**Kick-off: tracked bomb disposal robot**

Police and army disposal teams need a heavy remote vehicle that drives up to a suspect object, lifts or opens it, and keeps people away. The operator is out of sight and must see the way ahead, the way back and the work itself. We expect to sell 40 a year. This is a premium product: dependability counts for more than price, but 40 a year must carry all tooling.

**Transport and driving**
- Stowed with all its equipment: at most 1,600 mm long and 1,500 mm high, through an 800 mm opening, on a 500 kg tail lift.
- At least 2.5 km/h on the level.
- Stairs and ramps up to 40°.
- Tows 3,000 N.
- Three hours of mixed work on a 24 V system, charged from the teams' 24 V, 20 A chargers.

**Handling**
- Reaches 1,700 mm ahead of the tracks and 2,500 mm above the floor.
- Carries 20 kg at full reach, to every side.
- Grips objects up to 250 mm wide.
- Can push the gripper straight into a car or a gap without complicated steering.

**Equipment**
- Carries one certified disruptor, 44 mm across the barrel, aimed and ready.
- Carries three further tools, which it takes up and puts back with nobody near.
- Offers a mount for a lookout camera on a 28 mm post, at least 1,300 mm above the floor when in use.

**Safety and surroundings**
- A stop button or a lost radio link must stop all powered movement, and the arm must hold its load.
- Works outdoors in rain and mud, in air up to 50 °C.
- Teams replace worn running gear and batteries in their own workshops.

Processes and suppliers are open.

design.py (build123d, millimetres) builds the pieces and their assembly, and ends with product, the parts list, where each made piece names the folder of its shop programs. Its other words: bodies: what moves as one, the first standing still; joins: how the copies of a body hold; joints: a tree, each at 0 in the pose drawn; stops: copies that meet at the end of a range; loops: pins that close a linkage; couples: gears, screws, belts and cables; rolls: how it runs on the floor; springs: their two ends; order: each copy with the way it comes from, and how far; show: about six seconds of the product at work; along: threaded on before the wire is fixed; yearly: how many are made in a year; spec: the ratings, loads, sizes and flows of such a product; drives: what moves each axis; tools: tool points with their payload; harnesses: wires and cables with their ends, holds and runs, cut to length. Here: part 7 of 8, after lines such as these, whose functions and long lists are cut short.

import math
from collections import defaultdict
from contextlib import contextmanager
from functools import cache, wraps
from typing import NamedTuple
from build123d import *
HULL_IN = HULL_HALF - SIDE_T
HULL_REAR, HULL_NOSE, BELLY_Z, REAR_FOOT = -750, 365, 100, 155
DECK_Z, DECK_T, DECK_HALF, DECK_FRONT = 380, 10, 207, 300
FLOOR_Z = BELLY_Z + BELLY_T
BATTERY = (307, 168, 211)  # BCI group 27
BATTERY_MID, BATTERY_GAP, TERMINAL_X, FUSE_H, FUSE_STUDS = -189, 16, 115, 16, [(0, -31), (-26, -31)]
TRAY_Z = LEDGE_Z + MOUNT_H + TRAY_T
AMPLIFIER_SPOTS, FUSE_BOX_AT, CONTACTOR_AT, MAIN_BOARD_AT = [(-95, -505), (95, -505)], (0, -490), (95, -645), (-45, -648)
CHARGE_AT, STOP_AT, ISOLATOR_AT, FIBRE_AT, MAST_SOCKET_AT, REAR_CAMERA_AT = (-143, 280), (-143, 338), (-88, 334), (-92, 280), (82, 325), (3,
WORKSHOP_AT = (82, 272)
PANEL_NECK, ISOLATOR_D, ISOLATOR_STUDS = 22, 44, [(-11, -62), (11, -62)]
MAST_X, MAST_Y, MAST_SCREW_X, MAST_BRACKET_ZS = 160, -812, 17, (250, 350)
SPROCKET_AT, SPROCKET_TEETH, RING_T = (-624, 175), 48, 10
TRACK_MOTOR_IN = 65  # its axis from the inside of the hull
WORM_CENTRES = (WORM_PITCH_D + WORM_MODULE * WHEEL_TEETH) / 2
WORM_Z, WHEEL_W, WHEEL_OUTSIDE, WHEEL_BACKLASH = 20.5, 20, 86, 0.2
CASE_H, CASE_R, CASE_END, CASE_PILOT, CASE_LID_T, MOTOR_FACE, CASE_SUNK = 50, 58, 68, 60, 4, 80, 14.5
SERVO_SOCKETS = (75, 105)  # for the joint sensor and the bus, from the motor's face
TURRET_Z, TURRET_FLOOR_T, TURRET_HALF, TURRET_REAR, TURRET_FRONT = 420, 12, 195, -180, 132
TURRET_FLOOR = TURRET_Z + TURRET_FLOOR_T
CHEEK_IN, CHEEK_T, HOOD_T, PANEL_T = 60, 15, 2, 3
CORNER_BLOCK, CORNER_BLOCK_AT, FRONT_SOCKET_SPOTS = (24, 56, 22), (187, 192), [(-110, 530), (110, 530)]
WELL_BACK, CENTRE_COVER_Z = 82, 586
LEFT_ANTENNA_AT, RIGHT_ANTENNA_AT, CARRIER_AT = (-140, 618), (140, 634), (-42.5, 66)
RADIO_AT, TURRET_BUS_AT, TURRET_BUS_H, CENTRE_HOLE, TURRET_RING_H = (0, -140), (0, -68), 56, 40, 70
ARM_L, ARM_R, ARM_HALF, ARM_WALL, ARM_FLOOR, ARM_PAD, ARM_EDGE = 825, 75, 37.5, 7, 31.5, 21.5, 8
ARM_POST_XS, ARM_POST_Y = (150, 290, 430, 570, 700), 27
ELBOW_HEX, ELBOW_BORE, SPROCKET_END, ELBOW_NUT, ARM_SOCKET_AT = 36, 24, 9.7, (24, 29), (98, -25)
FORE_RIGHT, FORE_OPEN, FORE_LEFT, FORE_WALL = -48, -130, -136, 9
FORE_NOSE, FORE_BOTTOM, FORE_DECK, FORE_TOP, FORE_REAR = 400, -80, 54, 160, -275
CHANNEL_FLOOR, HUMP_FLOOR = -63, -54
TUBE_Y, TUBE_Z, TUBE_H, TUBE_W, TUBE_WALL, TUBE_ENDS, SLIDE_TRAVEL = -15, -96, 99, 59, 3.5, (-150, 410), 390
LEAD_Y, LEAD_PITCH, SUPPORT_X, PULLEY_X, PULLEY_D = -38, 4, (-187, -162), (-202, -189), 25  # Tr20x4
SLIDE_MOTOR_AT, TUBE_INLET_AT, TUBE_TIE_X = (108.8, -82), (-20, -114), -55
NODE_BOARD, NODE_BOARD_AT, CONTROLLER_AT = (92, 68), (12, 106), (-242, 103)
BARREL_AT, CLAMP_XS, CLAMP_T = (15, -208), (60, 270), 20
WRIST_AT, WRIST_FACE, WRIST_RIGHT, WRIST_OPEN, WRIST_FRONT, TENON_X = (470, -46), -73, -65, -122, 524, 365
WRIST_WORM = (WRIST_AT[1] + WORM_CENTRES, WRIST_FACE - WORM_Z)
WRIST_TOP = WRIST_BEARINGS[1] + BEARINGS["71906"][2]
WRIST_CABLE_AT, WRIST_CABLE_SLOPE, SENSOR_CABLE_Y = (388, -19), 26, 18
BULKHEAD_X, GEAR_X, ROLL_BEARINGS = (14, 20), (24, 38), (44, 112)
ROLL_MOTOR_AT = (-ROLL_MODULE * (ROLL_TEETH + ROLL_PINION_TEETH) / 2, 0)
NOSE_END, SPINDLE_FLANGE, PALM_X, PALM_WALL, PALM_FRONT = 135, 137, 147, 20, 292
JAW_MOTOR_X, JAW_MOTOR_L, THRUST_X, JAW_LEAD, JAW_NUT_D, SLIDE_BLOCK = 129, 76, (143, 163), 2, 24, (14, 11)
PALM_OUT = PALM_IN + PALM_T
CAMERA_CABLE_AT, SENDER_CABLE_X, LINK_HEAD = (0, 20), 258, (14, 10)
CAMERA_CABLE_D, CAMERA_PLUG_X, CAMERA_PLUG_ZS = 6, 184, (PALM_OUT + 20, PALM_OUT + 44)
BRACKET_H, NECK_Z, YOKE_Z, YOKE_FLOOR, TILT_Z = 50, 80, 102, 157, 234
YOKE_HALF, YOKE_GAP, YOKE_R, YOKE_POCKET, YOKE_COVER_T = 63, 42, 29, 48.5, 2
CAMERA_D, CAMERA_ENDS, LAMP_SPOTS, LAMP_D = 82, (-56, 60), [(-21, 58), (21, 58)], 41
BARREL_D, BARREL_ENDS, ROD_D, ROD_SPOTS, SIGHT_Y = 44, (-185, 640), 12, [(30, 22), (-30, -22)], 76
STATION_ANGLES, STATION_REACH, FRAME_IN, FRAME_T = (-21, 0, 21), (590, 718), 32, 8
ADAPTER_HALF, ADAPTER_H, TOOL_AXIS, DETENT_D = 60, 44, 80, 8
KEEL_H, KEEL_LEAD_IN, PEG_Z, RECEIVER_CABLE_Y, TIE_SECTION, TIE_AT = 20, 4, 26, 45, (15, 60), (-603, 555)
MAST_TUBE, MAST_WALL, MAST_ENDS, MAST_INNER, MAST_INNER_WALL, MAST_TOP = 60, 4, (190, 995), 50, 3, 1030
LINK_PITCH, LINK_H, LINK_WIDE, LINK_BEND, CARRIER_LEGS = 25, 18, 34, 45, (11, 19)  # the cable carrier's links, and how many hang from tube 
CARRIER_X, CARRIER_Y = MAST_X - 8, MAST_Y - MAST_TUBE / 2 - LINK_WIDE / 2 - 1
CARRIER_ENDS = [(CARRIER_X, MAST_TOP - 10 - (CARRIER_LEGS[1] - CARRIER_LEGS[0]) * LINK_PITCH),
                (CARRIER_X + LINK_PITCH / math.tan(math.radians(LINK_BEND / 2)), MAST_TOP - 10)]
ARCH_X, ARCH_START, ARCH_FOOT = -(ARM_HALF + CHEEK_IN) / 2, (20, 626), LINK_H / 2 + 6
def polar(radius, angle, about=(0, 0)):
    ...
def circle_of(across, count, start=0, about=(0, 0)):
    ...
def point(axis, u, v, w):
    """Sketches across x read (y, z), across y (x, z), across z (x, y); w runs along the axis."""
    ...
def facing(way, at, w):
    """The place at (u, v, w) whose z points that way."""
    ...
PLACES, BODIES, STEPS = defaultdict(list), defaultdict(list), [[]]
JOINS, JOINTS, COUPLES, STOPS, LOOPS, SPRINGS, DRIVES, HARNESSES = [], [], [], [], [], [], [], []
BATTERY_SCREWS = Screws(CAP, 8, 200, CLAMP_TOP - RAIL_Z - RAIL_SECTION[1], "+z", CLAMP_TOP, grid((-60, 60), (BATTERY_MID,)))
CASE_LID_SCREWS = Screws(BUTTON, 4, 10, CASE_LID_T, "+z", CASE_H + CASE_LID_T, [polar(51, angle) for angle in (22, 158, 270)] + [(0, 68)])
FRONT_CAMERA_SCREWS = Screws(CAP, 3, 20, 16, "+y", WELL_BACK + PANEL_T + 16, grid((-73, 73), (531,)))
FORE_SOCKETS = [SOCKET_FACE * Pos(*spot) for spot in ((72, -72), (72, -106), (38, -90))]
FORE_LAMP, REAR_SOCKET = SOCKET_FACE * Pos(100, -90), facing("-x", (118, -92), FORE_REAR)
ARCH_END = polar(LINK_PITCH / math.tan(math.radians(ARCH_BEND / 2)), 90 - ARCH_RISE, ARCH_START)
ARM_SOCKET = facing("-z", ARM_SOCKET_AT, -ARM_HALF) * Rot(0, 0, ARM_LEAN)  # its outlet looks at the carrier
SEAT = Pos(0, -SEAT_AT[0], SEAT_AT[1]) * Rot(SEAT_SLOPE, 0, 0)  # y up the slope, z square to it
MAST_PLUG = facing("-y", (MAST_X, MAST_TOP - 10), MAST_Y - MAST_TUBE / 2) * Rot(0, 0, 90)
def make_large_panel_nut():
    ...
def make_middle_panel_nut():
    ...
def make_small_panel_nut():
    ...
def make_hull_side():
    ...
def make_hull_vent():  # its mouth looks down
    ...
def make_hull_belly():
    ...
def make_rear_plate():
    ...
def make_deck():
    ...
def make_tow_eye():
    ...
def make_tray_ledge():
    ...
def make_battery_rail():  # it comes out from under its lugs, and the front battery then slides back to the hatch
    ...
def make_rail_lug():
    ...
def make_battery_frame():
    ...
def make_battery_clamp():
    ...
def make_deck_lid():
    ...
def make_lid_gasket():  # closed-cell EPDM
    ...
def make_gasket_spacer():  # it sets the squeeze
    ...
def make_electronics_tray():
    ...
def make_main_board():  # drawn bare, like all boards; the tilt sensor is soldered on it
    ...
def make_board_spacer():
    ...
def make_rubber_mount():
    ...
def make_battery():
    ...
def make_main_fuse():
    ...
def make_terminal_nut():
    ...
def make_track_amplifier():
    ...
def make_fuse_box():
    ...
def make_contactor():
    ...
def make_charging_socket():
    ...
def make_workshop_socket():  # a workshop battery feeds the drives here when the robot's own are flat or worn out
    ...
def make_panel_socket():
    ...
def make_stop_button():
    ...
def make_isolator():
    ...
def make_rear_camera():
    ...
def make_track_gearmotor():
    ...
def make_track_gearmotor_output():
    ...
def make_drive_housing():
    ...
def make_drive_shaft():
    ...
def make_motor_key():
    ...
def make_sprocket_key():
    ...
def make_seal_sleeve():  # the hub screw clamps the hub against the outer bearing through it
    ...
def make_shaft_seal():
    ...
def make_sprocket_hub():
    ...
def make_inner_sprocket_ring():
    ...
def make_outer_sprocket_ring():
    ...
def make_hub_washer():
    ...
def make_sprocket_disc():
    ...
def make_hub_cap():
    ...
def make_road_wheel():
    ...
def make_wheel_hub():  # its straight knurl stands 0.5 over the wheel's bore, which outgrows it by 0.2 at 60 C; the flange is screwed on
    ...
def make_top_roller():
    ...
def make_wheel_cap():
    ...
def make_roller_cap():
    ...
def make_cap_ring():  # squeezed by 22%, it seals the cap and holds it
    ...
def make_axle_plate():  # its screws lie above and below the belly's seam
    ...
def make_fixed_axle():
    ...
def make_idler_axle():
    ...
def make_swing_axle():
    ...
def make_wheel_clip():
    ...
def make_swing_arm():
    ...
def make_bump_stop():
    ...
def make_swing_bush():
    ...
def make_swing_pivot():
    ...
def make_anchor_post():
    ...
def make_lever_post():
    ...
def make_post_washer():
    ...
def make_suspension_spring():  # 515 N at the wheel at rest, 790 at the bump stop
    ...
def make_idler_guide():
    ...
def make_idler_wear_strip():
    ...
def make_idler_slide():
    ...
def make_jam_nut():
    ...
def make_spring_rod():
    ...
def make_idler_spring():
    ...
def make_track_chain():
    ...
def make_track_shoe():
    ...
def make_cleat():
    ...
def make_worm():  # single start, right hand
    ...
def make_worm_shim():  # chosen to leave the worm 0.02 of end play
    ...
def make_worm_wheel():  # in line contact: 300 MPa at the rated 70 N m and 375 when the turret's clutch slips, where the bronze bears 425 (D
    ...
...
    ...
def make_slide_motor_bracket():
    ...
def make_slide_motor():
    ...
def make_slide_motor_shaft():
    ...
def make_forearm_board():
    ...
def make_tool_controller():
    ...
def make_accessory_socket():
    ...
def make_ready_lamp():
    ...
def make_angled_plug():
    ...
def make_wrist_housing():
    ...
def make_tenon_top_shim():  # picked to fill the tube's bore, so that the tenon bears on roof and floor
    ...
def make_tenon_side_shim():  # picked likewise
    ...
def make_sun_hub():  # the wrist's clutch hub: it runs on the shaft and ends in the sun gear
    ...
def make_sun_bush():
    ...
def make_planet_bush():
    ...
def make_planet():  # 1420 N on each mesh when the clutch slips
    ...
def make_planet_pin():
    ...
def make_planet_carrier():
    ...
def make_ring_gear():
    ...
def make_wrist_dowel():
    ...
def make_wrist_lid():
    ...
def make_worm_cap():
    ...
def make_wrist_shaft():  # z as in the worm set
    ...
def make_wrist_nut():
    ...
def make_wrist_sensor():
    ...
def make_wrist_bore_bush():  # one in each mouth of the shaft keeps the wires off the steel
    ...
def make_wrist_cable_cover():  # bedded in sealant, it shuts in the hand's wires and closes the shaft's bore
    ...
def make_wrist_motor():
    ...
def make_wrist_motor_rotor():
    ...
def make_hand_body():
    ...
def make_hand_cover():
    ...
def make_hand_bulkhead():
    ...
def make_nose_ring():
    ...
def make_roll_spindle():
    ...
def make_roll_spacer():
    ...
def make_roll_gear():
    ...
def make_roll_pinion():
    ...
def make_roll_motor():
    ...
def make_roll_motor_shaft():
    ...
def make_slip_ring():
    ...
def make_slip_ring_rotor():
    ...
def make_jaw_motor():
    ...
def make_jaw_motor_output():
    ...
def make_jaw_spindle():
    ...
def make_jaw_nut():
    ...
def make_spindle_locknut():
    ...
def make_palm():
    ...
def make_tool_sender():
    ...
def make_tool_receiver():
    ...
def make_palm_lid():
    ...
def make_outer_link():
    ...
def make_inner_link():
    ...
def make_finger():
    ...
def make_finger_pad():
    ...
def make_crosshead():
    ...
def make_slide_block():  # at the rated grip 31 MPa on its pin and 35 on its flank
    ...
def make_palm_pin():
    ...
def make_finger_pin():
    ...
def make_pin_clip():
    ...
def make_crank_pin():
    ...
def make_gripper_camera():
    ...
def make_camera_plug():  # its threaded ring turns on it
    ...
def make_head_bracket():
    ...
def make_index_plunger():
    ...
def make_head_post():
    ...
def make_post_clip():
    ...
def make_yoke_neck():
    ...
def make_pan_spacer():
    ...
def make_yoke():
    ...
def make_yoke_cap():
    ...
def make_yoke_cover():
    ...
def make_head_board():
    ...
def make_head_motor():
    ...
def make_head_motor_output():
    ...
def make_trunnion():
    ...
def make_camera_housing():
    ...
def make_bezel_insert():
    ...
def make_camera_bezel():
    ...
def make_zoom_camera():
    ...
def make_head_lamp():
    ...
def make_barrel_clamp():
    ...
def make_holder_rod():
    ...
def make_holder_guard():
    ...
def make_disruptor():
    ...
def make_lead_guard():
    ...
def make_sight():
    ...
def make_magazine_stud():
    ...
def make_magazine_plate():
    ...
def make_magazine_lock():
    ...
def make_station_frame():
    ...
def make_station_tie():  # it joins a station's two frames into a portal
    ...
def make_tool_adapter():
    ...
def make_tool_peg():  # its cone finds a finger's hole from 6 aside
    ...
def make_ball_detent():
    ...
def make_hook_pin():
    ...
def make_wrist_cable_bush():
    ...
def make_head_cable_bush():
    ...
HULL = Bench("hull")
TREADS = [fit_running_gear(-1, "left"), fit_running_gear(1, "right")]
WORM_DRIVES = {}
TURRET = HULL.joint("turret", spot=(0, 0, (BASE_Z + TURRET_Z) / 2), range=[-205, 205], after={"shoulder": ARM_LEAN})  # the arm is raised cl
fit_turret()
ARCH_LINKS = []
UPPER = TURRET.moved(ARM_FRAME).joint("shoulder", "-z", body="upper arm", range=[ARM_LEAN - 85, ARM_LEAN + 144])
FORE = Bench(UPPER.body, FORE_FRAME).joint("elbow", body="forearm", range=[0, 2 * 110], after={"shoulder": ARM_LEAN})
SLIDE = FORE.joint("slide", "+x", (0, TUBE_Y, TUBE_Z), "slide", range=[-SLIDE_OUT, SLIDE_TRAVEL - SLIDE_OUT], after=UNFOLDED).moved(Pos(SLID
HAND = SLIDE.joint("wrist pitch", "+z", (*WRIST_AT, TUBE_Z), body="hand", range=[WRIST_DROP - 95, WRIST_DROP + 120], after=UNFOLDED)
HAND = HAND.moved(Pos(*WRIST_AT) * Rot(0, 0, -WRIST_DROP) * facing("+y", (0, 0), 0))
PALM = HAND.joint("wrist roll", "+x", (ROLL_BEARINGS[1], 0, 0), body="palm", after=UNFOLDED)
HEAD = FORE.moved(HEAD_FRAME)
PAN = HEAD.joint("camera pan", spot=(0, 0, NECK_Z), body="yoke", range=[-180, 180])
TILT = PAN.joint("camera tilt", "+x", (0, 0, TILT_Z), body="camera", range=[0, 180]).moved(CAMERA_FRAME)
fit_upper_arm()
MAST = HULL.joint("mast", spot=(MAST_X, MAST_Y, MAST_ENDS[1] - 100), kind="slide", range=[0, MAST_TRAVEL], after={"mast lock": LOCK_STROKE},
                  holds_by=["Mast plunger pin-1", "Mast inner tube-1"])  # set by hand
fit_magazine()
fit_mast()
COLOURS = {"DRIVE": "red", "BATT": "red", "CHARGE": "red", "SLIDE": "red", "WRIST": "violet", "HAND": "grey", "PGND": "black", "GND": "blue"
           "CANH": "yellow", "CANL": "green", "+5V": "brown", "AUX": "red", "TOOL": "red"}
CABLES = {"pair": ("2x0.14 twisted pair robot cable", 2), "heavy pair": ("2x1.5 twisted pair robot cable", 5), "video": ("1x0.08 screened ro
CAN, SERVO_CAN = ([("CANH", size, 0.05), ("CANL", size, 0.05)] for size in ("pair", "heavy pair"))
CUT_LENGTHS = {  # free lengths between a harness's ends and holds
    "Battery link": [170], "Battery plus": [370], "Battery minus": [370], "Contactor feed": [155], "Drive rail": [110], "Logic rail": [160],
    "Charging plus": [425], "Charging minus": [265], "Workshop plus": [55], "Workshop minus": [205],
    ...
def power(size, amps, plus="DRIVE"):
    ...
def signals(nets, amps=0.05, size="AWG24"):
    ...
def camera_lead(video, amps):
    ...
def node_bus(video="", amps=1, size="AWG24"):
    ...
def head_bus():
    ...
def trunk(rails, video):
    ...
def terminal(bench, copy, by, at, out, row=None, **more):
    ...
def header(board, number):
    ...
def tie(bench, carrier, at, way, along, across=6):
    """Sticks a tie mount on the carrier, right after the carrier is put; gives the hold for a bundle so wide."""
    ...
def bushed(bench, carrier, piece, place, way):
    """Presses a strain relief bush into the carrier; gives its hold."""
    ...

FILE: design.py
def harness(name, after, first, last, wires, *way, cover=None):
    """Pin to like pin, by way of points and holds; a hold's "then" starts a run of another kind."""
    lengths, holds, cores = iter(CUT_LENGTHS.get(name, ())), {}, defaultdict(list)
    runs = [{"via": ["a", next(lengths, 0)], **({"cover": cover} if cover else {})}]
    for stop in way:
        if not isinstance(stop, dict):
            runs[-1]["via"].append(list(stop))
            continue
        hold = f"h{len(holds) + 1}"
        holds[hold] = stop
        runs[-1]["via"].append(hold)
        if "then" in stop:
            runs.append({"via": [hold], **stop.pop("then")})
        runs[-1]["via"].append(next(lengths, 0))
    runs[-1]["via"].append("b")
    for pin, (net, size, amps) in enumerate(wires, 1):
        cores[size].append([net, str(pin), str(pin), COLOURS.get(net, "white"), amps])
    HARNESSES.append({
        "name": name, "after": after, "ends": {"a": first, "b": last}, "holds": holds, "runs": runs,
        "cables": [{"kind": kind, "d": across, "from": "a", "to": "b", "cores": cores.pop(size)} for size, (kind, across) in CABLES.items() if size in cores],
        "wires": [[net, f"a.{pin}", f"b.{pin}", f"{size} silicone {colour}", amps] for size, singles in cores.items() for net, pin, _, colour, amps in singles]})


def aerial_lead(name, after, first, last, *way):
    harness(name, after, first, last, [], *way)
    HARNESSES[-1]["cables"] = [{"kind": "RG316 coax", "d": 2.5, "from": "a", "to": "b"}]


def wire_hull():
    after, posts, panel = "Rear camera-1", FLOOR_Z + BATTERY[2] + 5, HULL_REAR + 24
    front, rear = (BATTERY_MID + side * (BATTERY[1] + BATTERY_GAP) / 2 for side in (1, -1))
    fuses, relay = HULL.moved(Pos(*FUSE_BOX_AT, TRAY_Z + 34)), HULL.moved(Pos(*CONTACTOR_AT, TRAY_Z + 48))
    heavy = lambda net: signals(net, 135, "35 mm2")
    post = lambda number, side, out: terminal(HULL, f"Battery-{number}", "ring M6", (side * TERMINAL_X, (front, rear)[number - 1], posts), out, "+z")
    lug = lambda k, out: terminal(HULL.moved(facing("-y", ISOLATOR_AT, HULL_REAR)), "Isolator-1", "ring M8", point("y", *ISOLATOR_STUDS[k], 0), out, "+y")
    fused = lambda at, out="+z", row="+x", pitch=6: terminal(fuses, "Fuse box-1", "ferrule", at, out, row, pitch=pitch)
    switched = lambda at, out: terminal(relay, "Contactor-1", "ferrule", at, out, "+y" if out[1] == "x" else "+x", pitch=5)
    behind = lambda copy, spot, by="solder", pitch=2.5: terminal(HULL, copy, by, (spot[0], panel, spot[1]), "+y", "+x", pitch=pitch)
    harness("Battery link", after, post(1, 1, "-y"), post(2, 1, "+y"), heavy("MID"), (TERMINAL_X, BATTERY_MID, posts + 20))
    main, charging = (terminal(HULL, "Main fuse-1", "ring M8", (x - TERMINAL_X, rear + y, posts + FUSE_H), "-y", "+z") for x, y in FUSE_STUDS)
    harness("Battery plus", after, main, lug(0, "-z"), heavy("BATT"), (-122, -500, 350))
    harness("Battery minus", after, post(1, -1, (0.6, -0.8, 0)), fused((-15, 55, -12), "+y"), heavy("PGND"), (-92, -190, 330), (-70, -330, 326))
    harness("Contactor feed", after, lug(1, (0.6, 0, -0.8)), switched((-26, -10, -8), "-x"), heavy("BATT"), (-45, -660, 338), (10, -655, 325))
    harness("Drive rail", after, switched((-26, 14, -8), "-x"), fused((17, -55, -12), "-y"), heavy("DRIVE"))
    harness("Logic rail", after, switched((10, 15, 0), "+z"), fused((18, -48, 0)), signals("BATT", 7, "6 mm2"), (60, -585, 335))
    poles = [behind("Charging socket-1", spot) for spot in circle_of(9, 2, 180, CHARGE_AT)]
    harness("Charging plus", after, poles[0], charging, signals("CHARGE", 18, "4 mm2"), (-149, -620, 285), (-148, -440, 325))
    harness("Charging minus", after, poles[1], fused((-14, -55, -18), "-y"), signals("PGND", 18, "4 mm2"), (-135, -610, 275), (-60, -588, 275))
    poles = [behind("Workshop socket-1", spot) for spot in circle_of(9, 2, 0, WORKSHOP_AT)]
    harness("Workshop plus", after, poles[0], switched((-8, -28, -32), "-y"), signals("BATT", 22, "4 mm2"))
    harness("Workshop minus", after, poles[1], fused((0, -55, -24), "-y"), signals("PGND", 22, "4 mm2"), (40, -670, 274), (28, -605, 274))
    for side, name, number in ((-1, "Left", 1), (1, "Right", 2)):
        amplifier, copy = HULL.moved(Pos(*AMPLIFIER_SPOTS[number - 1], TRAY_Z + 38)), f"Track amplifier-{number}"
        harness(f"{name} amplifier", after, fused((side * 16, -5, 0), row="+y", pitch=9), terminal(amplifier, copy, "ferrule", (0, 10, 0), "+z", "+y", pitch=9),
                [*power("16 mm2", 63), *CAN], (side * 56, -495, 345))
        harness(f"{name} track motor", after, terminal(amplifier, copy, "ferrule", (0, 55, -16), "+y", "+x", pitch=8),
                terminal(HULL, f"Track gearmotor-{number}", "lead", (side * (HULL_IN - TRACK_MOTOR_IN - 40), -402, SPROCKET_AT[1] + 23), (-0.6 * side, 0, 0.8)),
                [*signals("BRAKE GND", 0.6), *signals("M1 M2", 63, "16 mm2"), *signals("+5V A B")], (side * 80, -390, 268), (side * 45, -392, 245), cover="braid")
    harness("Main bus", after, header("Main", 1), fused((-8, -48, 0), pitch=4), node_bus("VIDEO"), (-10, -580, 320))
    harness("Stop loop", after, header("Main", 2), behind("Stop button-1", STOP_AT, "ferrule", 6), signals("LOGIC STOP", 0.3), (-125, -670, 315), cover="twisted")
    harness("Coil", after, header("Main", 3), switched((-26, 2, -30), "-x"), signals("STOP COIL", 0.3), (25, -645, 296), cover="twisted")
    harness("Rear camera", after, header("Main", 4), terminal(HULL, after, "lead", (REAR_CAMERA_AT[0], HULL_REAR + 14, REAR_CAMERA_AT[1]), "+y"),
            camera_lead("REAR", 0.2), (-20, -692, 315))
    harness("Mast socket", after, header("Main", 5), behind("Panel socket-2", MAST_SOCKET_AT), node_bus("MAST"), (35, -688, 312))
    harness("Fibre socket", after, header("Main", 6), behind("Panel socket-1", FIBRE_AT), node_bus("VIDEO"), (-68, -686, 306), (-86, -702, 290))
    face, (fixed, moving) = MAST_X - MAST_TUBE / 2, CARRIER_ENDS
    bend = fixed[1] - CARRIER_LEGS[0] * LINK_PITCH
    gripped = lambda number, end, **then: {"by": f"Carrier bracket-{number}", "at": [end[0], CARRIER_Y, end[1]], "along": [0, 0, -1], "then": {"cover": "braid", **then}}
    ties = [tie(HULL, "Mast tube-1", (face, MAST_Y - 10, z), "-x", "+z", 10) for z in range(380, 780, 120)]
    harness("Mast", "@mast", terminal(HULL, "Panel socket-2", "mould", (MAST_SOCKET_AT[0], HULL_REAR - 20, MAST_SOCKET_AT[1]), "-y"),
            terminal(MAST.moved(MAST_PLUG), "Angled plug-2", "mould", (16, 0, 28), "+x", fitted_in_place=True), node_bus("MAST"), (95, -808, 300),
            *ties[:-1], ties[-1] | {"then": {"cover": "braid"}}, (124, -852, 790), (128, -862, 858),
            gripped(1, fixed, chain=True), *((x, CARRIER_Y, bend) for x in (fixed[0], moving[0])), gripped(2, moving),
            ((MAST_X + moving[0]) / 2, CARRIER_Y - 5, MAST_TOP + 32), cover="conduit 7")


def wire_turret():
    block, radio = TURRET.moved(Pos(*TURRET_BUS_AT, TURRET_FLOOR + TURRET_BUS_H)), TURRET.moved(Pos(*RADIO_AT, TURRET_FLOOR + 100))
    bus = lambda at, out="+z", pitch=4: terminal(block, "Turret bus block-1", "ferrule", at, out, "+x" if out == "+z" else "+y", pitch=pitch)
    fused = lambda at, pitch: terminal(HULL.moved(Pos(*FUSE_BOX_AT, TRAY_Z + 34)), "Fuse box-1", "ferrule", at, "+z", "+x", pitch=pitch)
    plug = {}
    for name, (case, hand, motor, sensor) in WORM_DRIVES.items():
        socket = lambda by, along: terminal(case, motor, by, (hand * (MOTOR_FACE + along), WORM_CENTRES - 32, WORM_Z), "-y", "+x")
        plug[name] = socket("Mega-Fit 2x2", SERVO_SOCKETS[1])
        harness(f"{name.capitalize()} sensor", sensor, terminal(case, sensor, "lead", (0, 15, CASE_LID_SCREWS.level + 4), (hand * 0.8, 0.6, 0)), socket("JST PH 4", SERVO_SOCKETS[0]),
                signals("+5V GND CLOCK DATA"), case.at(hand * 60, 42, 57), case.at(hand * 110, 36, 55), case.at(hand * 150, 6, 42), cover="twisted")
    harness("Turret motor", "@turret base", fused((-14, 30, 0), 4), plug["turret"], [*power("AWG16", 10), *SERVO_CAN], (-25, -380, 345),
            tie(HULL, "Battery clamp-1", (-30, BATTERY_MID, BATTERY_SCREWS.level), "+z", "+y", 8), (-100, -10, 335), cover="braid")
    plus, minus = power("16 mm2", 57)
    feed = [plus, *node_bus("VIDEO", 4, "AWG22"), minus]
    harness("Turret feed", "Turret slip ring-1", fused((0, 47, 0), 6), terminal(HULL, "Turret slip ring stem-1", "lead", (0, 0, DECK_Z), "-z"), feed, (0, -380, 345),
            tie(HULL, "Battery clamp-1", (0, BATTERY_MID, BATTERY_SCREWS.level), "+z", "+y", 14), (0, -45, 335), cover="braid")
    harness("Turret rail", "Turret bus block-1", terminal(TURRET, "Turret slip ring-1", "lead", (0, 12, TURRET_FLOOR + TURRET_RING_H), "+z"), bus((0, 18, 0), pitch=6), feed,
            (0, -20, 540), cover="braid")
    harness("Radio bus", "Turret bus block-1", bus((0, -18, 0)), terminal(radio, "Radio-1", "JST XH 6", (0, 16, 0), "+z", "+x"), node_bus("VIDEO"), (0, -88, 540), (0, -105, 560))
    harness("Arm feed", "Carrier socket-1", bus((0, 0, 0)), terminal(TURRET, "Carrier socket-1", "lead", (*CARRIER_AT, CENTRE_COVER_Z - 8), "-z"), trunk("SLIDE WRIST HAND", "VIDEO"),
            (-14, -64, 530), (-42, -25, 535), (-43, 40, 540), cover="braid")
    for side, way, name in ((1, "+x", "shoulder"), (-1, "-x", "elbow")):
        case, hand, motor, _ = WORM_DRIVES[name]
        harness(f"{name.capitalize()} motor", "Input chain-2", bus((side * 26, -14, -7), way, 6), plug[name], [*power(*(("AWG12", 20) if side > 0 else ("AWG14", 12))), *SERVO_CAN],
                (side * 70, -82, 480), (side * 130, -78, 480), tie(case, motor, (hand * (MOTOR_FACE + 70), WORM_CENTRES, WORM_Z - 30), "-z", "-y", 10),
                (side * 155, -102, 620), (side * 135, -128, 642), cover="braid")
    harness("Front camera", "@turret front", terminal(TURRET, "Front camera-1", "lead", (0, WELL_BACK + PANEL_T, FRONT_CAMERA_SCREWS.spots[0][1]), "-y"),
            terminal(radio, "Radio-1", "JST XH 4", (14, 25, -14), "+y", "+x"), camera_lead("FRONT", 0.5), (38, 20, 525), (38, -70, 518))
    inside = [terminal(TURRET, f"Turret socket-{number}", "lead", (x, TURRET_FRONT - 8, z), "-y") for number, (x, z) in enumerate(FRONT_SOCKET_SPOTS, 1)]
    harness("Turret socket", "@turret front", inside[0], bus((-26, 14, -7), "-x"), node_bus(), (-110, 70, 510), (-105, -10, 486), (-75, -52, 481))
    aerial = lambda side: terminal(radio, "Radio-1", "SMA", (side * 26, 15, -16 + 22 * min(side, 0)), (side, 0, 0))
    aerial_lead("Radio aerial", "@turret front", inside[1], aerial(1), (110, 70, 510), (95, -20, 500), (80, -95, 505))
    (y, z), (x, high) = RIGHT_ANTENNA_AT, FRONT_SOCKET_SPOTS[1]
    aerial_lead("Data antenna", "@hood +x", terminal(TURRET, "Data antenna-1", "lead", (TURRET_HALF + 32, y, z - 40), "-z"),
                terminal(TURRET, "Turret socket-2", "mould", (x, TURRET_FRONT + 16, high), "+y"), (215, 160, 530), (150, 195, 515))
    (y, z) = LEFT_ANTENNA_AT
    aerial_lead("Video antenna", "@hood -x", terminal(TURRET, "Video antenna-1", "lead", (6.5 - TURRET_HALF, y, z), (0.6, 0, -0.8)), aerial(-1), (-175, -135, 520), (-120, -125, 485))

def wire_arm():
    (u, v), whole = ARM_SOCKET_AT, trunk("SLIDE WRIST HAND", "VIDEO")
    fixed, moving = ({"by": f"{name} end bracket-1", "at": [ARCH_X, y + LINK_PITCH / 2, z], "along": [0, -1, 0]} for name, (y, z) in (("Turret", ARCH_START), ("Arm", ARCH_END)))
    harness("Shoulder loop", "@upper arm", terminal(TURRET, "Carrier socket-1", "M17 12", (ARCH_X, CARRIER_AT[1] - 8, ARCH_START[1]), "-y", drawn="Carrier socket-1", fitted_in_place=True),
            terminal(UPPER.moved(ARM_SOCKET), "Arm socket-1", "mould", (0, -20, -ARCH_X - ARM_HALF), "-y"), whole,
            fixed, *({"tie": copy, "at": link.at(LINK_PITCH / 2, 0), "along": link.way("+x")} for link, copy in ARCH_LINKS[1:-1:3]),  # loose ties keep it on the line of the pins
            moving, cover="braid")
    later, heavy_contacts = {"after": "Forearm board-1"}, {"amps": 13}  # Mini-Fit Plus
    ties = [tie(UPPER, "Right arm shell-1", (x, 0, ARM_FLOOR), "-z", "+x", 8) for x in ARM_POST_XS[:-1]]
    harness("Upper arm", "Elbow funnel-1", terminal(UPPER, "Arm socket-1", "lead", (u, v, 14 - ARM_HALF), (0.36, 0.48, 0.8)), header("Forearm", 1) | later | heavy_contacts, whole,
            *ties[:-1], ties[-1] | {"then": {}}, UPPER.at(ARM_L - 70, 0, 32), UPPER.at(ARM_L - 22, 0, 38),
            FORE.at(0, 0, 10), FORE.at(0, -3, -42), FORE.at(0, 22, -57), FORE.at(0, 45, -56), FORE.at(0, 61, -68),
            tie(FORE, "Forearm housing-1", (0, FORE_DECK, -92), "+y", "-z", 8) | later, FORE.at(5, 72, -118), cover="ties")  # loose through the elbow, to bear its twist
    after, top, (inlet, loop) = "Angled plug-1", TUBE_Y + TUBE_H / 2, TUBE_INLET_AT
    inside = lambda copy, place: terminal(FORE.moved(place), copy, "lead", (0, 0, -FORE_WALL - 2), "-z")
    outside = lambda number: terminal(FORE.moved(FORE_SOCKETS[number - 1]), f"Accessory socket-{number}", "mould", (0, 0, 18), "+z")
    controller = lambda by, spot: terminal(FORE.moved(Pos(*CONTROLLER_AT, CHANNEL_FLOOR - 18)), "Tool controller-1", by, (*spot, 0), "-z", "+y")
    harness("Slide motor", after, header("Forearm", 2) | heavy_contacts, terminal(FORE, "Slide motor-1", "lead", (SUPPORT_X[0] + 125, *SLIDE_MOTOR_AT), "+x"),
            [*power("AWG16", 10, "SLIDE"), *CAN], FORE.at(-34, 94, -103))
    for name, number, socket, wires in (("Head socket", 4, 2, head_bus()), ("Sight socket", 5, 1, camera_lead("SIGHT", 0.1)), ("Spare socket", 6, 3, node_bus())):
        harness(name, after, header("Forearm", number), inside(f"Accessory socket-{socket}", FORE_SOCKETS[socket - 1]), wires)
    harness("Tool controller", after, header("Forearm", 7), controller("JST XH 4", (11, 16)), [*signals("AUX GND", 0.1), *CAN],
            *(tie(FORE, "Forearm housing-1", (x, FORE_TOP - FORE_WALL, -90), "-y", "-x", 4) for x in (-60, -150)), FORE.at(-200, 145, -98), FORE.at(-226, 130, -110))
    harness("Rear socket", after, controller("JST XH 2", (-8, -18)), inside(after, REAR_SOCKET), signals("TOOL_A TOOL_B"), FORE.at(-248, 100, -112), cover="twisted")
    harness("Tool lead", "Lead guard-1", terminal(FORE.moved(REAR_SOCKET), after, "mould", (-82, 0, 28), "-x"),
            terminal(FORE.moved(Pos(BARREL_ENDS[0], *BARREL_AT)), "Lead guard-1", "lead", (-140, -14, 73), "-y"), signals("TOOL_A TOOL_B"), FORE.at(-310, -35, -108), cover="sleeve")
    harness("Ready lamp", after, header("Forearm", 8), inside("Ready lamp-1", FORE_LAMP), signals("LOGIC READY"), cover="twisted")
    wrist_plug = lambda by, shift: terminal(SLIDE, "Wrist motor-1", by, (TENON_X - 160, WRIST_WORM[0] + shift, WRIST_WORM[1]), "-x", "+z", after="@wrist")
    harness("Slide loop", after, header("Forearm", 3), wrist_plug("Mini-Fit 2x5", 8) | {"fitted_in_place": True}, trunk("WRIST HAND", "GRIP"), FORE.at(55, 105, -112), FORE.at(55, 138, -118),
            tie(FORE, "Forearm housing-1", (25, FORE_TOP - FORE_WALL, -119), "-y", "-x", 7), FORE.at(-110, 144, -119), FORE.at(-170, 92, -119), FORE.at(-110, top + 5, -117),
            {"tie": "Sliding tube-1", "at": SLIDE.at(TUBE_TIE_X, top + 4, loop), "along": SLIDE.way("+x")},
            SLIDE.at(inlet, top - 2, loop), SLIDE.at(inlet + 40, 18, loop + 5), cover="braid")
    roll_plug = lambda shift: terminal(HAND, "Roll motor-1", "Mini-Fit 2x4", (BULKHEAD_X[0] - 100, ROLL_MOTOR_AT[0], shift), "-x", "+y", fitted_in_place=True, keyed="numbered sleeve")
    outer, hand = WRIST_FACE - WRIST_TOP, trunk("HAND", "GRIP")
    strapped = {"tie": "Wrist motor-1", "at": SLIDE.at(TENON_X - 120, *polar(23.4, 235, WRIST_WORM)), "along": SLIDE.way("+x")}  # clear of the lead screw
    harness("Wrist loop", "Wrist sensor-1", wrist_plug("Mini-Fit 2x4", -8), roll_plug(7), hand, SLIDE.at(175, -12, -108), strapped, SLIDE.at(340, -36, -117),
            bushed(SLIDE, "Wrist housing-1", make_wrist_cable_bush, Plane((*WRIST_CABLE_AT, WRIST_OPEN + 5.5), z_dir=polar(-1, WRIST_CABLE_SLOPE)).location, "-z") | {"then": {}},
            SLIDE.at(415, -6, WRIST_OPEN + 4), SLIDE.at(425, -3, WRIST_OPEN - 14), SLIDE.at(423, -12, outer + 5), SLIDE.at(434, -32, outer - 15),
            SLIDE.at(455, -44, outer - 21), SLIDE.at(*WRIST_AT, outer - 6), SLIDE.at(*WRIST_AT, -50), HAND.at(-25, 30, 12), HAND.at(-100, -5, 12), cover="braid")
    harness("Wrist sensor", "Wrist sensor-1", terminal(SLIDE, "Wrist motor-1", "lead", (TENON_X - 60, WRIST_WORM[0] + 14.5, WRIST_WORM[1] - 14.5), (0.96, 0.2, -0.2)),
            terminal(SLIDE, "Wrist sensor-1", "mould", (*polar(33, 120, WRIST_AT), outer - 3), (*polar(1, 120), 0)), signals("+5V GND CLOCK DATA"),
            *(SLIDE.at(x, SENSOR_CABLE_Y, WRIST_OPEN + 3) for x in (TENON_X, TUBE_ENDS[1])), SLIDE.at(424, SENSOR_CABLE_Y, WRIST_OPEN - 10), SLIDE.at(436, 12, outer + 6), cover="sleeve")
    harness("Slip ring", "@roll drive", roll_plug(-7), terminal(HAND, "Slip ring-1", "lead", (BULKHEAD_X[0] - 22, 0, 0), "-x"), hand, HAND.at(-100, -15, -8))
    hood = JAW_MOTOR_X - JAW_MOTOR_L
    harness("Jaw motor", "Roll gear-1", terminal(PALM, "Jaw motor-1", "lead", (hood, 0, -11), (-0.28, 0.96, 0)),
            terminal(PALM, "Slip ring rotor-1", "solder", (GEAR_X[0] + 7, 0, 0), (0.8, -0.6, 0), "+z", pitch=1.4), hand, PALM.at(47, 13, 3), PALM.at(43, -1, 14), PALM.at(40, -12, 5))
    potted = {"by": "glue", "on": "Palm-1", "at": PALM.at(PALM_X + PALM_WALL, *CAMERA_CABLE_AT), "along": PALM.way("+x"), "then": {"cover": "shrink"}}  # this seals the palm's hole
    harness("Gripper camera", "@palm", terminal(PALM, "Jaw motor-1", "lead", (hood + 10, 0, 18), (0.98, 0, 0.2)),
            terminal(PALM, "Gripper camera-1", "M8 8", (CAMERA_PLUG_X, 0, CAMERA_PLUG_ZS[0]), "-z", drawn="Camera plug-1", after="Camera plug-1", fitted_in_place=True),
            [*node_bus("GRIP", 0.4, "AWG26"), *signals("TOOL", size="AWG26")], PALM.at(JAW_MOTOR_X, *CAMERA_CABLE_AT), potted)
    link = signals("+5V GND LINK", size="AWG28")
    harness("Tool sender", "Tool sender-1", terminal(PALM, "Tool sender-1", "solder", (PALM_FRONT - LINK_HEAD[1] - 2, 0, 0), "-x", "+y", pitch=1.5),
            terminal(PALM, "Gripper camera-1", "JST SH 3", (SENDER_CABLE_X, 0, PALM_OUT), "-z", "+y"), link, *(PALM.at(SENDER_CABLE_X + x, 0, z) for x, z in ((14, 9), (9, -1), (-2, -2))))
    for number, (angle, tool) in enumerate(zip(STATION_ANGLES, ("Recoilless disruptor-1", "Drill-1")), 1):
        seated = HULL.moved(Rot(0, 0, angle) * SEAT)
        harness(f"Tool receiver {number}", f"Tool receiver-{number}", terminal(seated, f"Tool receiver-{number}", "lead", (0, ADAPTER_HALF - LINK_HEAD[1], PEG_Z), (0.6, -0.8, 0)),
                terminal(seated, tool, "JST SH 3", (0, RECEIVER_CABLE_Y, ADAPTER_H), "-z", "+x"), link,
                *(seated.at(x, RECEIVER_CABLE_Y, PEG_Z + z) for x, z in ((13, -1), (0, -6), (-13, 0))))
    harness("Sight", "Sight-1", terminal(FORE, "Sight-1", "lead", (CLAMP_XS[0] - 55, BARREL_AT[0] + SIGHT_Y, BARREL_AT[1]), "-x"), outside(1), camera_lead("SIGHT", 0.1),
            *(FORE.at(*spot) for spot in ((-45, 100, -195), (-65, 150, -160), (0, 175, -110), (90, 185, -78), (150, 170, -72))), cover="sleeve")
    harness("Head", "Head motor-1", outside(2), header("Head", 1), head_bus(), FORE.at(150, 150, -130), FORE.at(110, 130, -155), FORE.at(-40, 100, -146), HEAD.at(0, 20, -40),
            bushed(HEAD, "Head post-1", make_head_cable_bush, facing("-z", (0, 0), 0), "-z") | {"then": {}}, HEAD.at(0, 0, YOKE_Z + 14), cover="sleeve")


def wire_head():
    pocket_x = YOKE_POCKET + 7
    drive_wires = lambda axis: [*signals(f"{axis}_A {axis}_B", 0.4), *signals(f"+5V {axis}_ANGLE GND")]
    harness("Pan motor", "Head motor-1", header("Head", 2), terminal(PAN, "Head motor-1", "lead", (20, -12, YOKE_Z + 6), "+x"), drive_wires("PAN"), PAN.at(38, -13, YOKE_Z + 15))
    harness("Tilt motor", "Head motor-2", header("Head", 3), terminal(PAN, "Head motor-2", "lead", (pocket_x, -12, TILT_Z - 20), "-z"), drive_wires("TILT"),
            PAN.at(35, 10, YOKE_Z + 21), PAN.at(pocket_x, -5, YOKE_Z + 45))
    later = {"after": "Head motor-2"}
    harness("Overview camera", "Head lamp-2", header("Head", 4) | later, terminal(TILT, "Zoom camera-1", "JST PH 7", (0, 0, CAMERA_ENDS[1] - 48), "-z", "+y"),
            [*camera_lead("HEAD", 0.25), *signals("ZOOM LOGIC LAMP", 0.25)], PAN.at(-35, -10, YOKE_Z + 22), PAN.at(-pocket_x, 0, YOKE_Z + 42),
            tie(PAN, "Yoke-1", (-YOKE_POCKET, 0, YOKE_FLOOR + 10), "-x", "+z", 5) | later, PAN.at(-59, 0, TILT_Z - 12), PAN.at(-48, 0, TILT_Z), PAN.at(-28, 0, TILT_Z), TILT.at(12, 0, -12))
    for number, (x, y) in enumerate(LAMP_SPOTS, 1):
        harness(f"Lamp {number}", "Head lamp-2", terminal(TILT, f"Head lamp-{number}", "lead", (x, y, CAMERA_ENDS[1] - 24), "-z"),
                terminal(TILT, "Zoom camera-1", "JST PH 2", (x / 2, 17, CAMERA_ENDS[1] - 48), "-z", "+x", keyed="alike"), signals("LOGIC LAMP", 0.13),
                TILT.at(x, y - 3, -6), TILT.at(0.8 * x, 35, -24), TILT.at(x / 2, 15, -22), cover="twisted")


wire_hull()
wire_turret()
wire_arm()
wire_head()


if __name__ == "__main__":
    assembly = Compound(children=[
        *[place * make_large_panel_nut() for place in PLACES["Panel nut M22"]],  # Panel nut M22
        *[place * make_middle_panel_nut() for place in PLACES["Panel nut M16"]],  # Panel nut M16
        *[place * make_small_panel_nut() for place in PLACES["Panel nut M12"]],  # Panel nut M12
        *[place * make_hull_side() for place in PLACES["Hull side"]],  # Hull side
        *[place * make_hull_vent() for place in PLACES["Hull vent"]],  # Hull vent
        *[place * make_hull_belly() for place in PLACES["Hull belly"]],  # Hull belly
        *[place * make_rear_plate() for place in PLACES["Rear plate"]],  # Rear plate
        *[place * make_deck() for place in PLACES["Deck"]],  # Deck
        *[place * make_tow_eye() for place in PLACES["Tow eye"]],  # Tow eye
        *[place * make_tray_ledge() for place in PLACES["Tray ledge"]],  # Tray ledge
        *[place * make_battery_rail() for place in PLACES["Battery rail"]],  # Battery rail
        *[place * make_rail_lug() for place in PLACES["Rail lug"]],  # Rail lug
        *[place * make_battery_frame() for place in PLACES["Battery frame"]],  # Battery frame
        *[place * make_battery_clamp() for place in PLACES["Battery clamp"]],  # Battery clamp
        *[place * make_deck_lid() for place in PLACES["Deck lid"]],  # Deck lid
        *[place * make_lid_gasket() for place in PLACES["Lid gasket"]],  # Lid gasket
        *[place * make_gasket_spacer() for place in PLACES["Gasket spacer"]],  # Gasket spacer
        *[place * make_electronics_tray() for place in PLACES["Electronics tray"]],  # Electronics tray
        *[place * make_main_board() for place in PLACES["Main board"]],  # Main board
        *[place * make_board_spacer() for place in PLACES["Board spacer"]],  # Board spacer
        *[place * make_rubber_mount() for place in PLACES["Rubber mount"]],  # Rubber mount
        *[place * make_battery() for place in PLACES["Battery"]],  # Battery
        *[place * make_main_fuse() for place in PLACES["Main fuse"]],  # Main fuse
        *[place * make_terminal_nut() for place in PLACES["Terminal nut"]],  # Terminal nut
        *[place * make_track_amplifier() for place in PLACES["Track amplifier"]],  # Track amplifier
        *[place * make_fuse_box() for place in PLACES["Fuse box"]],  # Fuse box
        *[place * make_contactor() for place in PLACES["Contactor"]],  # Contactor
        *[place * make_charging_socket() for place in PLACES["Charging socket"]],  # Charging socket
        *[place * make_workshop_socket() for place in PLACES["Workshop socket"]],  # Workshop socket
        *[place * make_panel_socket() for place in PLACES["Panel socket"]],  # Panel socket
        *[place * make_stop_button() for place in PLACES["Stop button"]],  # Stop button
        *[place * make_isolator() for place in PLACES["Isolator"]],  # Isolator
        *[place * make_rear_camera() for place in PLACES["Rear camera"]],  # Rear camera
        *[place * make_track_gearmotor() for place in PLACES["Track gearmotor"]],  # Track gearmotor
        *[place * make_track_gearmotor_output() for place in PLACES["Track gearmotor output"]],  # Track gearmotor output
        *[place * make_drive_housing() for place in PLACES["Drive housing"]],  # Drive housing
        *[place * make_drive_shaft() for place in PLACES["Drive shaft"]],  # Drive shaft
        *[place * make_motor_key() for place in PLACES["Motor key"]],  # Motor key
        *[place * make_sprocket_key() for place in PLACES["Sprocket key"]],  # Sprocket key
        *[place * make_seal_sleeve() for place in PLACES["Seal sleeve"]],  # Seal sleeve
        *[place * make_shaft_seal() for place in PLACES["Shaft seal"]],  # Shaft seal
        *[place * make_sprocket_hub() for place in PLACES["Sprocket hub"]],  # Sprocket hub
        *[place * make_inner_sprocket_ring() for place in PLACES["Inner sprocket ring"]],  # Inner sprocket ring
        *[place * make_outer_sprocket_ring() for place in PLACES["Outer sprocket ring"]],  # Outer sprocket ring
        *[place * make_hub_washer() for place in PLACES["Hub washer"]],  # Hub washer
        *[place * make_sprocket_disc() for place in PLACES["Sprocket disc"]],  # Sprocket disc
        *[place * make_hub_cap() for place in PLACES["Hub cap"]],  # Hub cap
        *[place * make_road_wheel() for place in PLACES["Road wheel"]],  # Road wheel
        *[place * make_wheel_hub() for place in PLACES["Wheel hub"]],  # Wheel hub
        *[place * make_top_roller() for place in PLACES["Top roller"]],  # Top roller
        *[place * make_wheel_cap() for place in PLACES["Wheel cap"]],  # Wheel cap
        *[place * make_roller_cap() for place in PLACES["Roller cap"]],  # Roller cap
        *[place * make_cap_ring() for place in PLACES["Cap ring"]],  # Cap ring
        *[place * make_axle_plate() for place in PLACES["Axle plate"]],  # Axle plate
        *[place * make_fixed_axle() for place in PLACES["Fixed axle"]],  # Fixed axle
        *[place * make_idler_axle() for place in PLACES["Idler axle"]],  # Idler axle
        *[place * make_swing_axle() for place in PLACES["Swing axle"]],  # Swing axle
        *[place * make_wheel_clip() for place in PLACES["Wheel clip"]],  # Wheel clip
        *[place * make_swing_arm() for place in PLACES["Swing arm"]],  # Swing arm
        *[place * make_bump_stop() for place in PLACES["Bump stop"]],  # Bump stop
        *[place * make_swing_bush() for place in PLACES["Swing bush"]],  # Swing bush
        *[place * make_swing_pivot() for place in PLACES["Swing pivot"]],  # Swing pivot
        *[place * make_anchor_post() for place in PLACES["Anchor post"]],  # Anchor post
        *[place * make_lever_post() for place in PLACES["Lever post"]],  # Lever post
        *[place * make_post_washer() for place in PLACES["Post washer"]],  # Post washer
        *[place * make_suspension_spring() for place in PLACES["Suspension spring"]],  # Suspension spring
        *[place * make_idler_guide() for place in PLACES["Idler guide"]],  # Idler guide
        *[place * make_idler_wear_strip() for place in PLACES["Idler wear strip"]],  # Idler wear strip
        *[place * make_idler_slide() for place in PLACES["Idler slide"]],  # Idler slide
        *[place * make_jam_nut() for place in PLACES["Jam nut"]],  # Jam nut
        *[place * make_spring_rod() for place in PLACES["Spring rod"]],  # Spring rod
        *[place * make_idler_spring() for place in PLACES["Idler spring"]],  # Idler spring
        *[place * make_track_chain() for place in PLACES["Track chain"]],  # Track chain
        *[place * make_track_shoe() for place in PLACES["Track shoe"]],  # Track shoe
        *[place * make_cleat() for place in PLACES["Cleat"]],  # Cleat
        *[place * make_worm() for place in PLACES["Worm"]],  # Worm
        *[place * make_worm_shim() for place in PLACES["Worm shim"]],  # Worm shim
        *[place * make_worm_wheel() for place in PLACES["Worm wheel"]],  # Worm wheel
        *[place * make_clutch_hub() for place in PLACES["Clutch hub"]],  # Clutch hub
        *[place * make_pressure_plate() for place in PLACES["Pressure plate"]],  # Pressure plate
        *[place * make_wrist_clutch_spring() for place in PLACES["Wrist clutch spring"]],  # Wrist clutch spring
        *[place * make_turret_clutch_spring() for place in PLACES["Turret clutch spring"]],  # Turret clutch spring
        *[place * make_arm_clutch_spring() for place in PLACES["Arm clutch spring"]],  # Arm clutch spring
        *[place * make_elbow_clutch_spring() for place in PLACES["Elbow clutch spring"]],  # Elbow clutch spring
        *[place * make_clutch_nut() for place in PLACES["Clutch nut"]],  # Clutch nut
        *[place * make_magnet_screw() for place in PLACES["Magnet screw"]],  # Magnet screw
        *[place * make_joint_sensor() for place in PLACES["Joint sensor"]],  # Joint sensor
        *[place * make_worm_case() for place in PLACES["Worm case"]],  # Worm case
        *[place * make_shoulder_worm_case() for place in PLACES["Shoulder worm case"]],  # Shoulder worm case
        *[place * make_worm_case_lid() for place in PLACES["Worm case lid"]],  # Worm case lid
        *[place * make_motor_flange() for place in PLACES["Motor flange"]],  # Motor flange
        *[place * make_arm_motor() for place in PLACES["Arm motor"]],  # Arm motor
        *[place * make_arm_motor_rotor() for place in PLACES["Arm motor rotor"]],  # Arm motor rotor
        *[place * make_turret_motor() for place in PLACES["Turret motor"]],  # Turret motor
        *[place * make_turret_motor_rotor() for place in PLACES["Turret motor rotor"]],  # Turret motor rotor
        *[place * make_reducer() for place in PLACES["Reducer"]],  # Reducer
        *[place * make_reducer_output() for place in PLACES["Reducer output"]],  # Reducer output
        *[place * make_reducer_input() for place in PLACES["Reducer input"]],  # Reducer input
        *[place * make_drive_plate() for place in PLACES["Drive plate"]],  # Drive plate
        *[place * make_input_sprocket() for place in PLACES["Input sprocket"]],  # Input sprocket
        *[place * make_sprocket_shaft() for place in PLACES["Sprocket shaft"]],  # Sprocket shaft
        *[place * make_input_chain() for place in PLACES["Input chain"]],  # Input chain
        *[place * make_turret_base() for place in PLACES["Turret base"]],  # Turret base
        *[place * make_centre_grommet() for place in PLACES["Centre grommet"]],  # Centre grommet
        *[place * make_turret_slip_ring() for place in PLACES["Turret slip ring"]],  # Turret slip ring
        *[place * make_turret_slip_ring_stem() for place in PLACES["Turret slip ring stem"]],  # Turret slip ring stem
        *[place * make_corner_block() for place in PLACES["Corner block"]],  # Corner block
        *[place * make_slewing_ring_outer() for place in PLACES["Slewing ring outer"]],  # Slewing ring outer
        *[place * make_slewing_ring_gear() for place in PLACES["Slewing ring gear"]],  # Slewing ring gear
        *[place * make_turret_pinion() for place in PLACES["Turret pinion"]],  # Turret pinion
        *[place * make_pinion_housing() for place in PLACES["Pinion housing"]],  # Pinion housing
        *[place * make_pinion_seal() for place in PLACES["Pinion seal"]],  # Pinion seal
        *[place * make_pinion_collar() for place in PLACES["Pinion collar"]],  # Pinion collar
        *[place * make_turret_floor() for place in PLACES["Turret floor"]],  # Turret floor
        *[place * make_turret_cheek() for place in PLACES["Turret cheek"]],  # Turret cheek
        *[place * make_hood_post() for place in PLACES["Hood post"]],  # Hood post
        *[place * make_turret_hood() for place in PLACES["Turret hood"]],  # Turret hood
        *[place * make_left_turret_panel() for place in PLACES["Left turret panel"]],  # Left turret panel
        *[place * make_right_turret_panel() for place in PLACES["Right turret panel"]],  # Right turret panel
        *[place * make_turret_front() for place in PLACES["Turret front"]],  # Turret front
        *[place * make_turret_socket() for place in PLACES["Turret socket"]],  # Turret socket
        *[place * make_camera_well() for place in PLACES["Camera well"]],  # Camera well
        *[place * make_camera_well_end() for place in PLACES["Camera well end"]],  # Camera well end
        *[place * make_front_camera() for place in PLACES["Front camera"]],  # Front camera
        *[place * make_centre_cover() for place in PLACES["Centre cover"]],  # Centre cover
        *[place * make_gutter_seal() for place in PLACES["Gutter seal"]],  # Gutter seal
        *[place * make_carrier_socket() for place in PLACES["Carrier socket"]],  # Carrier socket
        *[place * make_radio_box() for place in PLACES["Radio box"]],  # Radio box
        *[place * make_radio_box_side() for place in PLACES["Radio box side"]],  # Radio box side
        *[place * make_radio() for place in PLACES["Radio"]],  # Radio
        *[place * make_turret_bus_block() for place in PLACES["Turret bus block"]],  # Turret bus block
        *[place * make_video_antenna() for place in PLACES["Video antenna"]],  # Video antenna
        *[place * make_data_antenna() for place in PLACES["Data antenna"]],  # Data antenna
        *[place * make_right_arm_shell() for place in PLACES["Right arm shell"]],  # Right arm shell
        *[place * make_left_arm_shell() for place in PLACES["Left arm shell"]],  # Left arm shell
        *[place * make_shell_sleeve() for place in PLACES["Shell sleeve"]],  # Shell sleeve
        *[place * make_elbow_seal() for place in PLACES["Elbow seal"]],  # Elbow seal
        *[place * make_arm_cover() for place in PLACES["Arm cover"]],  # Arm cover
        *[place * make_arm_strip() for place in PLACES["Arm strip"]],  # Arm strip
        *[place * make_chain_hatch() for place in PLACES["Chain hatch"]],  # Chain hatch
        *[place * make_arm_buffer() for place in PLACES["Arm buffer"]],  # Arm buffer
        *[place * make_shoulder_hub() for place in PLACES["Shoulder hub"]],  # Shoulder hub
        *[place * make_shoulder_collar() for place in PLACES["Shoulder collar"]],  # Shoulder collar
        *[place * make_sprocket_nut() for place in PLACES["Sprocket nut"]],  # Sprocket nut
        *[place * make_collar_seal() for place in PLACES["Collar seal"]],  # Collar seal
        *[place * make_shoulder_sprocket() for place in PLACES["Shoulder sprocket"]],  # Shoulder sprocket
        *[place * make_elbow_sprocket() for place in PLACES["Elbow sprocket"]],  # Elbow sprocket
        *[place * make_elbow_chain() for place in PLACES["Elbow chain"]],  # Elbow chain
        *[place * make_elbow_dowel() for place in PLACES["Elbow dowel"]],  # Elbow dowel
        *[place * make_elbow_shaft() for place in PLACES["Elbow shaft"]],  # Elbow shaft
        *[place * make_elbow_nut() for place in PLACES["Elbow nut"]],  # Elbow nut
        *[place * make_elbow_funnel() for place in PLACES["Elbow funnel"]],  # Elbow funnel
        *[place * make_arm_socket() for place in PLACES["Arm socket"]],  # Arm socket
        *[place * make_forearm_housing() for place in PLACES["Forearm housing"]],  # Forearm housing
        *[place * make_forearm_lid() for place in PLACES["Forearm lid"]],  # Forearm lid
        *[place * make_sliding_tube() for place in PLACES["Sliding tube"]],  # Sliding tube
        *[place * make_rear_guide() for place in PLACES["Rear guide"]],  # Rear guide
        *[place * make_front_guide() for place in PLACES["Front guide"]],  # Front guide
        *[place * make_wiper() for place in PLACES["Wiper"]],  # Wiper
        *[place * make_wiper_plate() for place in PLACES["Wiper plate"]],  # Wiper plate
        *[place * make_tube_plug() for place in PLACES["Tube plug"]],  # Tube plug
        *[place * make_lead_screw() for place in PLACES["Lead screw"]],  # Lead screw
        *[place * make_lead_nut() for place in PLACES["Lead nut"]],  # Lead nut
        *[place * make_screw_support() for place in PLACES["Screw support"]],  # Screw support
        *[place * make_screw_support_sleeve() for place in PLACES["Screw support sleeve"]],  # Screw support sleeve
        *[place * make_belt_pulley() for place in PLACES["Belt pulley"]],  # Belt pulley
        *[place * make_slide_belt() for place in PLACES["Slide belt"]],  # Slide belt
        *[place * make_slide_motor_bracket() for place in PLACES["Slide motor bracket"]],  # Slide motor bracket
        *[place * make_slide_motor() for place in PLACES["Slide motor"]],  # Slide motor
        *[place * make_slide_motor_shaft() for place in PLACES["Slide motor shaft"]],  # Slide motor shaft
        *[place * make_forearm_board() for place in PLACES["Forearm board"]],  # Forearm board
        *[place * make_tool_controller() for place in PLACES["Tool controller"]],  # Tool controller
        *[place * make_accessory_socket() for place in PLACES["Accessory socket"]],  # Accessory socket
        *[place * make_ready_lamp() for place in PLACES["Ready lamp"]],  # Ready lamp
        *[place * make_angled_plug() for place in PLACES["Angled plug"]],  # Angled plug
        *[place * make_wrist_housing() for place in PLACES["Wrist housing"]],  # Wrist housing
        *[place * make_tenon_top_shim() for place in PLACES["Tenon top shim"]],  # Tenon top shim
        *[place * make_tenon_side_shim() for place in PLACES["Tenon side shim"]],  # Tenon side shim
        *[place * make_sun_hub() for place in PLACES["Sun hub"]],  # Sun hub
        *[place * make_sun_bush() for place in PLACES["Sun bush"]],  # Sun bush
        *[place * make_planet_bush() for place in PLACES["Planet bush"]],  # Planet bush
        *[place * make_planet() for place in PLACES["Planet"]],  # Planet
        *[place * make_planet_pin() for place in PLACES["Planet pin"]],  # Planet pin
        *[place * make_planet_carrier() for place in PLACES["Planet carrier"]],  # Planet carrier
        *[place * make_ring_gear() for place in PLACES["Ring gear"]],  # Ring gear
        *[place * make_wrist_dowel() for place in PLACES["Wrist dowel"]],  # Wrist dowel
        *[place * make_wrist_lid() for place in PLACES["Wrist lid"]],  # Wrist lid
        *[place * make_worm_cap() for place in PLACES["Worm cap"]],  # Worm cap
        *[place * make_wrist_shaft() for place in PLACES["Wrist shaft"]],  # Wrist shaft
        *[place * make_wrist_nut() for place in PLACES["Wrist nut"]],  # Wrist nut
        *[place * make_wrist_sensor() for place in PLACES["Wrist sensor"]],  # Wrist sensor
        *[place * make_wrist_bore_bush() for place in PLACES["Wrist bore bush"]],  # Wrist bore bush
        *[place * make_wrist_cable_cover() for place in PLACES["Wrist cable cover"]],  # Wrist cable cover
        *[place * make_wrist_motor() for place in PLACES["Wrist motor"]],  # Wrist motor
        *[place * make_wrist_motor_rotor() for place in PLACES["Wrist motor rotor"]],  # Wrist motor rotor
        *[place * make_hand_body() for place in PLACES["Hand body"]],  # Hand body
        *[place * make_hand_cover() for place in PLACES["Hand cover"]],  # Hand cover
        *[place * make_hand_bulkhead() for place in PLACES["Hand bulkhead"]],  # Hand bulkhead
        *[place * make_nose_ring() for place in PLACES["Nose ring"]],  # Nose ring
        *[place * make_roll_spindle() for place in PLACES["Roll spindle"]],  # Roll spindle
        *[place * make_roll_spacer() for place in PLACES["Roll spacer"]],  # Roll spacer
        *[place * make_roll_gear() for place in PLACES["Roll gear"]],  # Roll gear
        *[place * make_roll_pinion() for place in PLACES["Roll pinion"]],  # Roll pinion
        *[place * make_roll_motor() for place in PLACES["Roll motor"]],  # Roll motor
        *[place * make_roll_motor_shaft() for place in PLACES["Roll motor shaft"]],  # Roll motor shaft
        *[place * make_slip_ring() for place in PLACES["Slip ring"]],  # Slip ring
        *[place * make_slip_ring_rotor() for place in PLACES["Slip ring rotor"]],  # Slip ring rotor
        *[place * make_jaw_motor() for place in PLACES["Jaw motor"]],  # Jaw motor
        *[place * make_jaw_motor_output() for place in PLACES["Jaw motor output"]],  # Jaw motor output
        *[place * make_jaw_spindle() for place in PLACES["Jaw spindle"]],  # Jaw spindle
        *[place * make_jaw_nut() for place in PLACES["Jaw nut"]],  # Jaw nut
        *[place * make_spindle_locknut() for place in PLACES["Spindle locknut"]],  # Spindle locknut
        *[place * make_palm() for place in PLACES["Palm"]],  # Palm
        *[place * make_tool_sender() for place in PLACES["Tool sender"]],  # Tool sender
        *[place * make_tool_receiver() for place in PLACES["Tool receiver"]],  # Tool receiver
        *[place * make_palm_lid() for place in PLACES["Palm lid"]],  # Palm lid
        *[place * make_outer_link() for place in PLACES["Outer link"]],  # Outer link
        *[place * make_inner_link() for place in PLACES["Inner link"]],  # Inner link
        *[place * make_finger() for place in PLACES["Finger"]],  # Finger
        *[place * make_finger_pad() for place in PLACES["Finger pad"]],  # Finger pad
        *[place * make_crosshead() for place in PLACES["Crosshead"]],  # Crosshead
        *[place * make_slide_block() for place in PLACES["Slide block"]],  # Slide block
        *[place * make_palm_pin() for place in PLACES["Palm pin"]],  # Palm pin
        *[place * make_finger_pin() for place in PLACES["Finger pin"]],  # Finger pin
        *[place * make_pin_clip() for place in PLACES["Pin clip"]],  # Pin clip
        *[place * make_crank_pin() for place in PLACES["Crank pin"]],  # Crank pin
        *[place * make_gripper_camera() for place in PLACES["Gripper camera"]],  # Gripper camera

        *[place * make_camera_plug() for place in PLACES["Camera plug"]],  # Camera plug
        *[place * make_head_bracket() for place in PLACES["Head bracket"]],  # Head bracket
        *[place * make_index_plunger() for place in PLACES["Index plunger"]],  # Index plunger
        *[place * make_head_post() for place in PLACES["Head post"]],  # Head post
        *[place * make_post_clip() for place in PLACES["Post clip"]],  # Post clip
        *[place * make_yoke_neck() for place in PLACES["Yoke neck"]],  # Yoke neck
        *[place * make_pan_spacer() for place in PLACES["Pan spacer"]],  # Pan spacer
        *[place * make_yoke() for place in PLACES["Yoke"]],  # Yoke
        *[place * make_yoke_cap() for place in PLACES["Yoke cap"]],  # Yoke cap
        *[place * make_yoke_cover() for place in PLACES["Yoke cover"]],  # Yoke cover
        *[place * make_head_board() for place in PLACES["Head board"]],  # Head board
        *[place * make_head_motor() for place in PLACES["Head motor"]],  # Head motor
        *[place * make_head_motor_output() for place in PLACES["Head motor output"]],  # Head motor output
        *[place * make_trunnion() for place in PLACES["Trunnion"]],  # Trunnion
        *[place * make_camera_housing() for place in PLACES["Camera housing"]],  # Camera housing
        *[place * make_bezel_insert() for place in PLACES["Bezel insert"]],  # Bezel insert
        *[place * make_camera_bezel() for place in PLACES["Camera bezel"]],  # Camera bezel
        *[place * make_zoom_camera() for place in PLACES["Zoom camera"]],  # Zoom camera
        *[place * make_head_lamp() for place in PLACES["Head lamp"]],  # Head lamp
        *[place * make_barrel_clamp() for place in PLACES["Barrel clamp"]],  # Barrel clamp
        *[place * make_holder_rod() for place in PLACES["Holder rod"]],  # Holder rod
        *[place * make_holder_guard() for place in PLACES["Holder guard"]],  # Holder guard
        *[place * make_disruptor() for place in PLACES["Disruptor"]],  # Disruptor
        *[place * make_lead_guard() for place in PLACES["Lead guard"]],  # Lead guard
        *[place * make_sight() for place in PLACES["Sight"]],  # Sight
        *[place * make_magazine_stud() for place in PLACES["Magazine stud"]],  # Magazine stud
        *[place * make_magazine_plate() for place in PLACES["Magazine plate"]],  # Magazine plate
        *[place * make_magazine_lock() for place in PLACES["Magazine lock"]],  # Magazine lock
        *[place * make_station_frame() for place in PLACES["Station frame"]],  # Station frame
        *[place * make_station_tie() for place in PLACES["Station tie"]],  # Station tie
        *[place * make_tool_adapter() for place in PLACES["Tool adapter"]],  # Tool adapter
        *[place * make_tool_peg() for place in PLACES["Tool peg"]],  # Tool peg
        *[place * make_ball_detent() for place in PLACES["Ball detent"]],  # Ball detent
        *[place * make_hook_pin() for place in PLACES["Hook pin"]],  # Hook pin
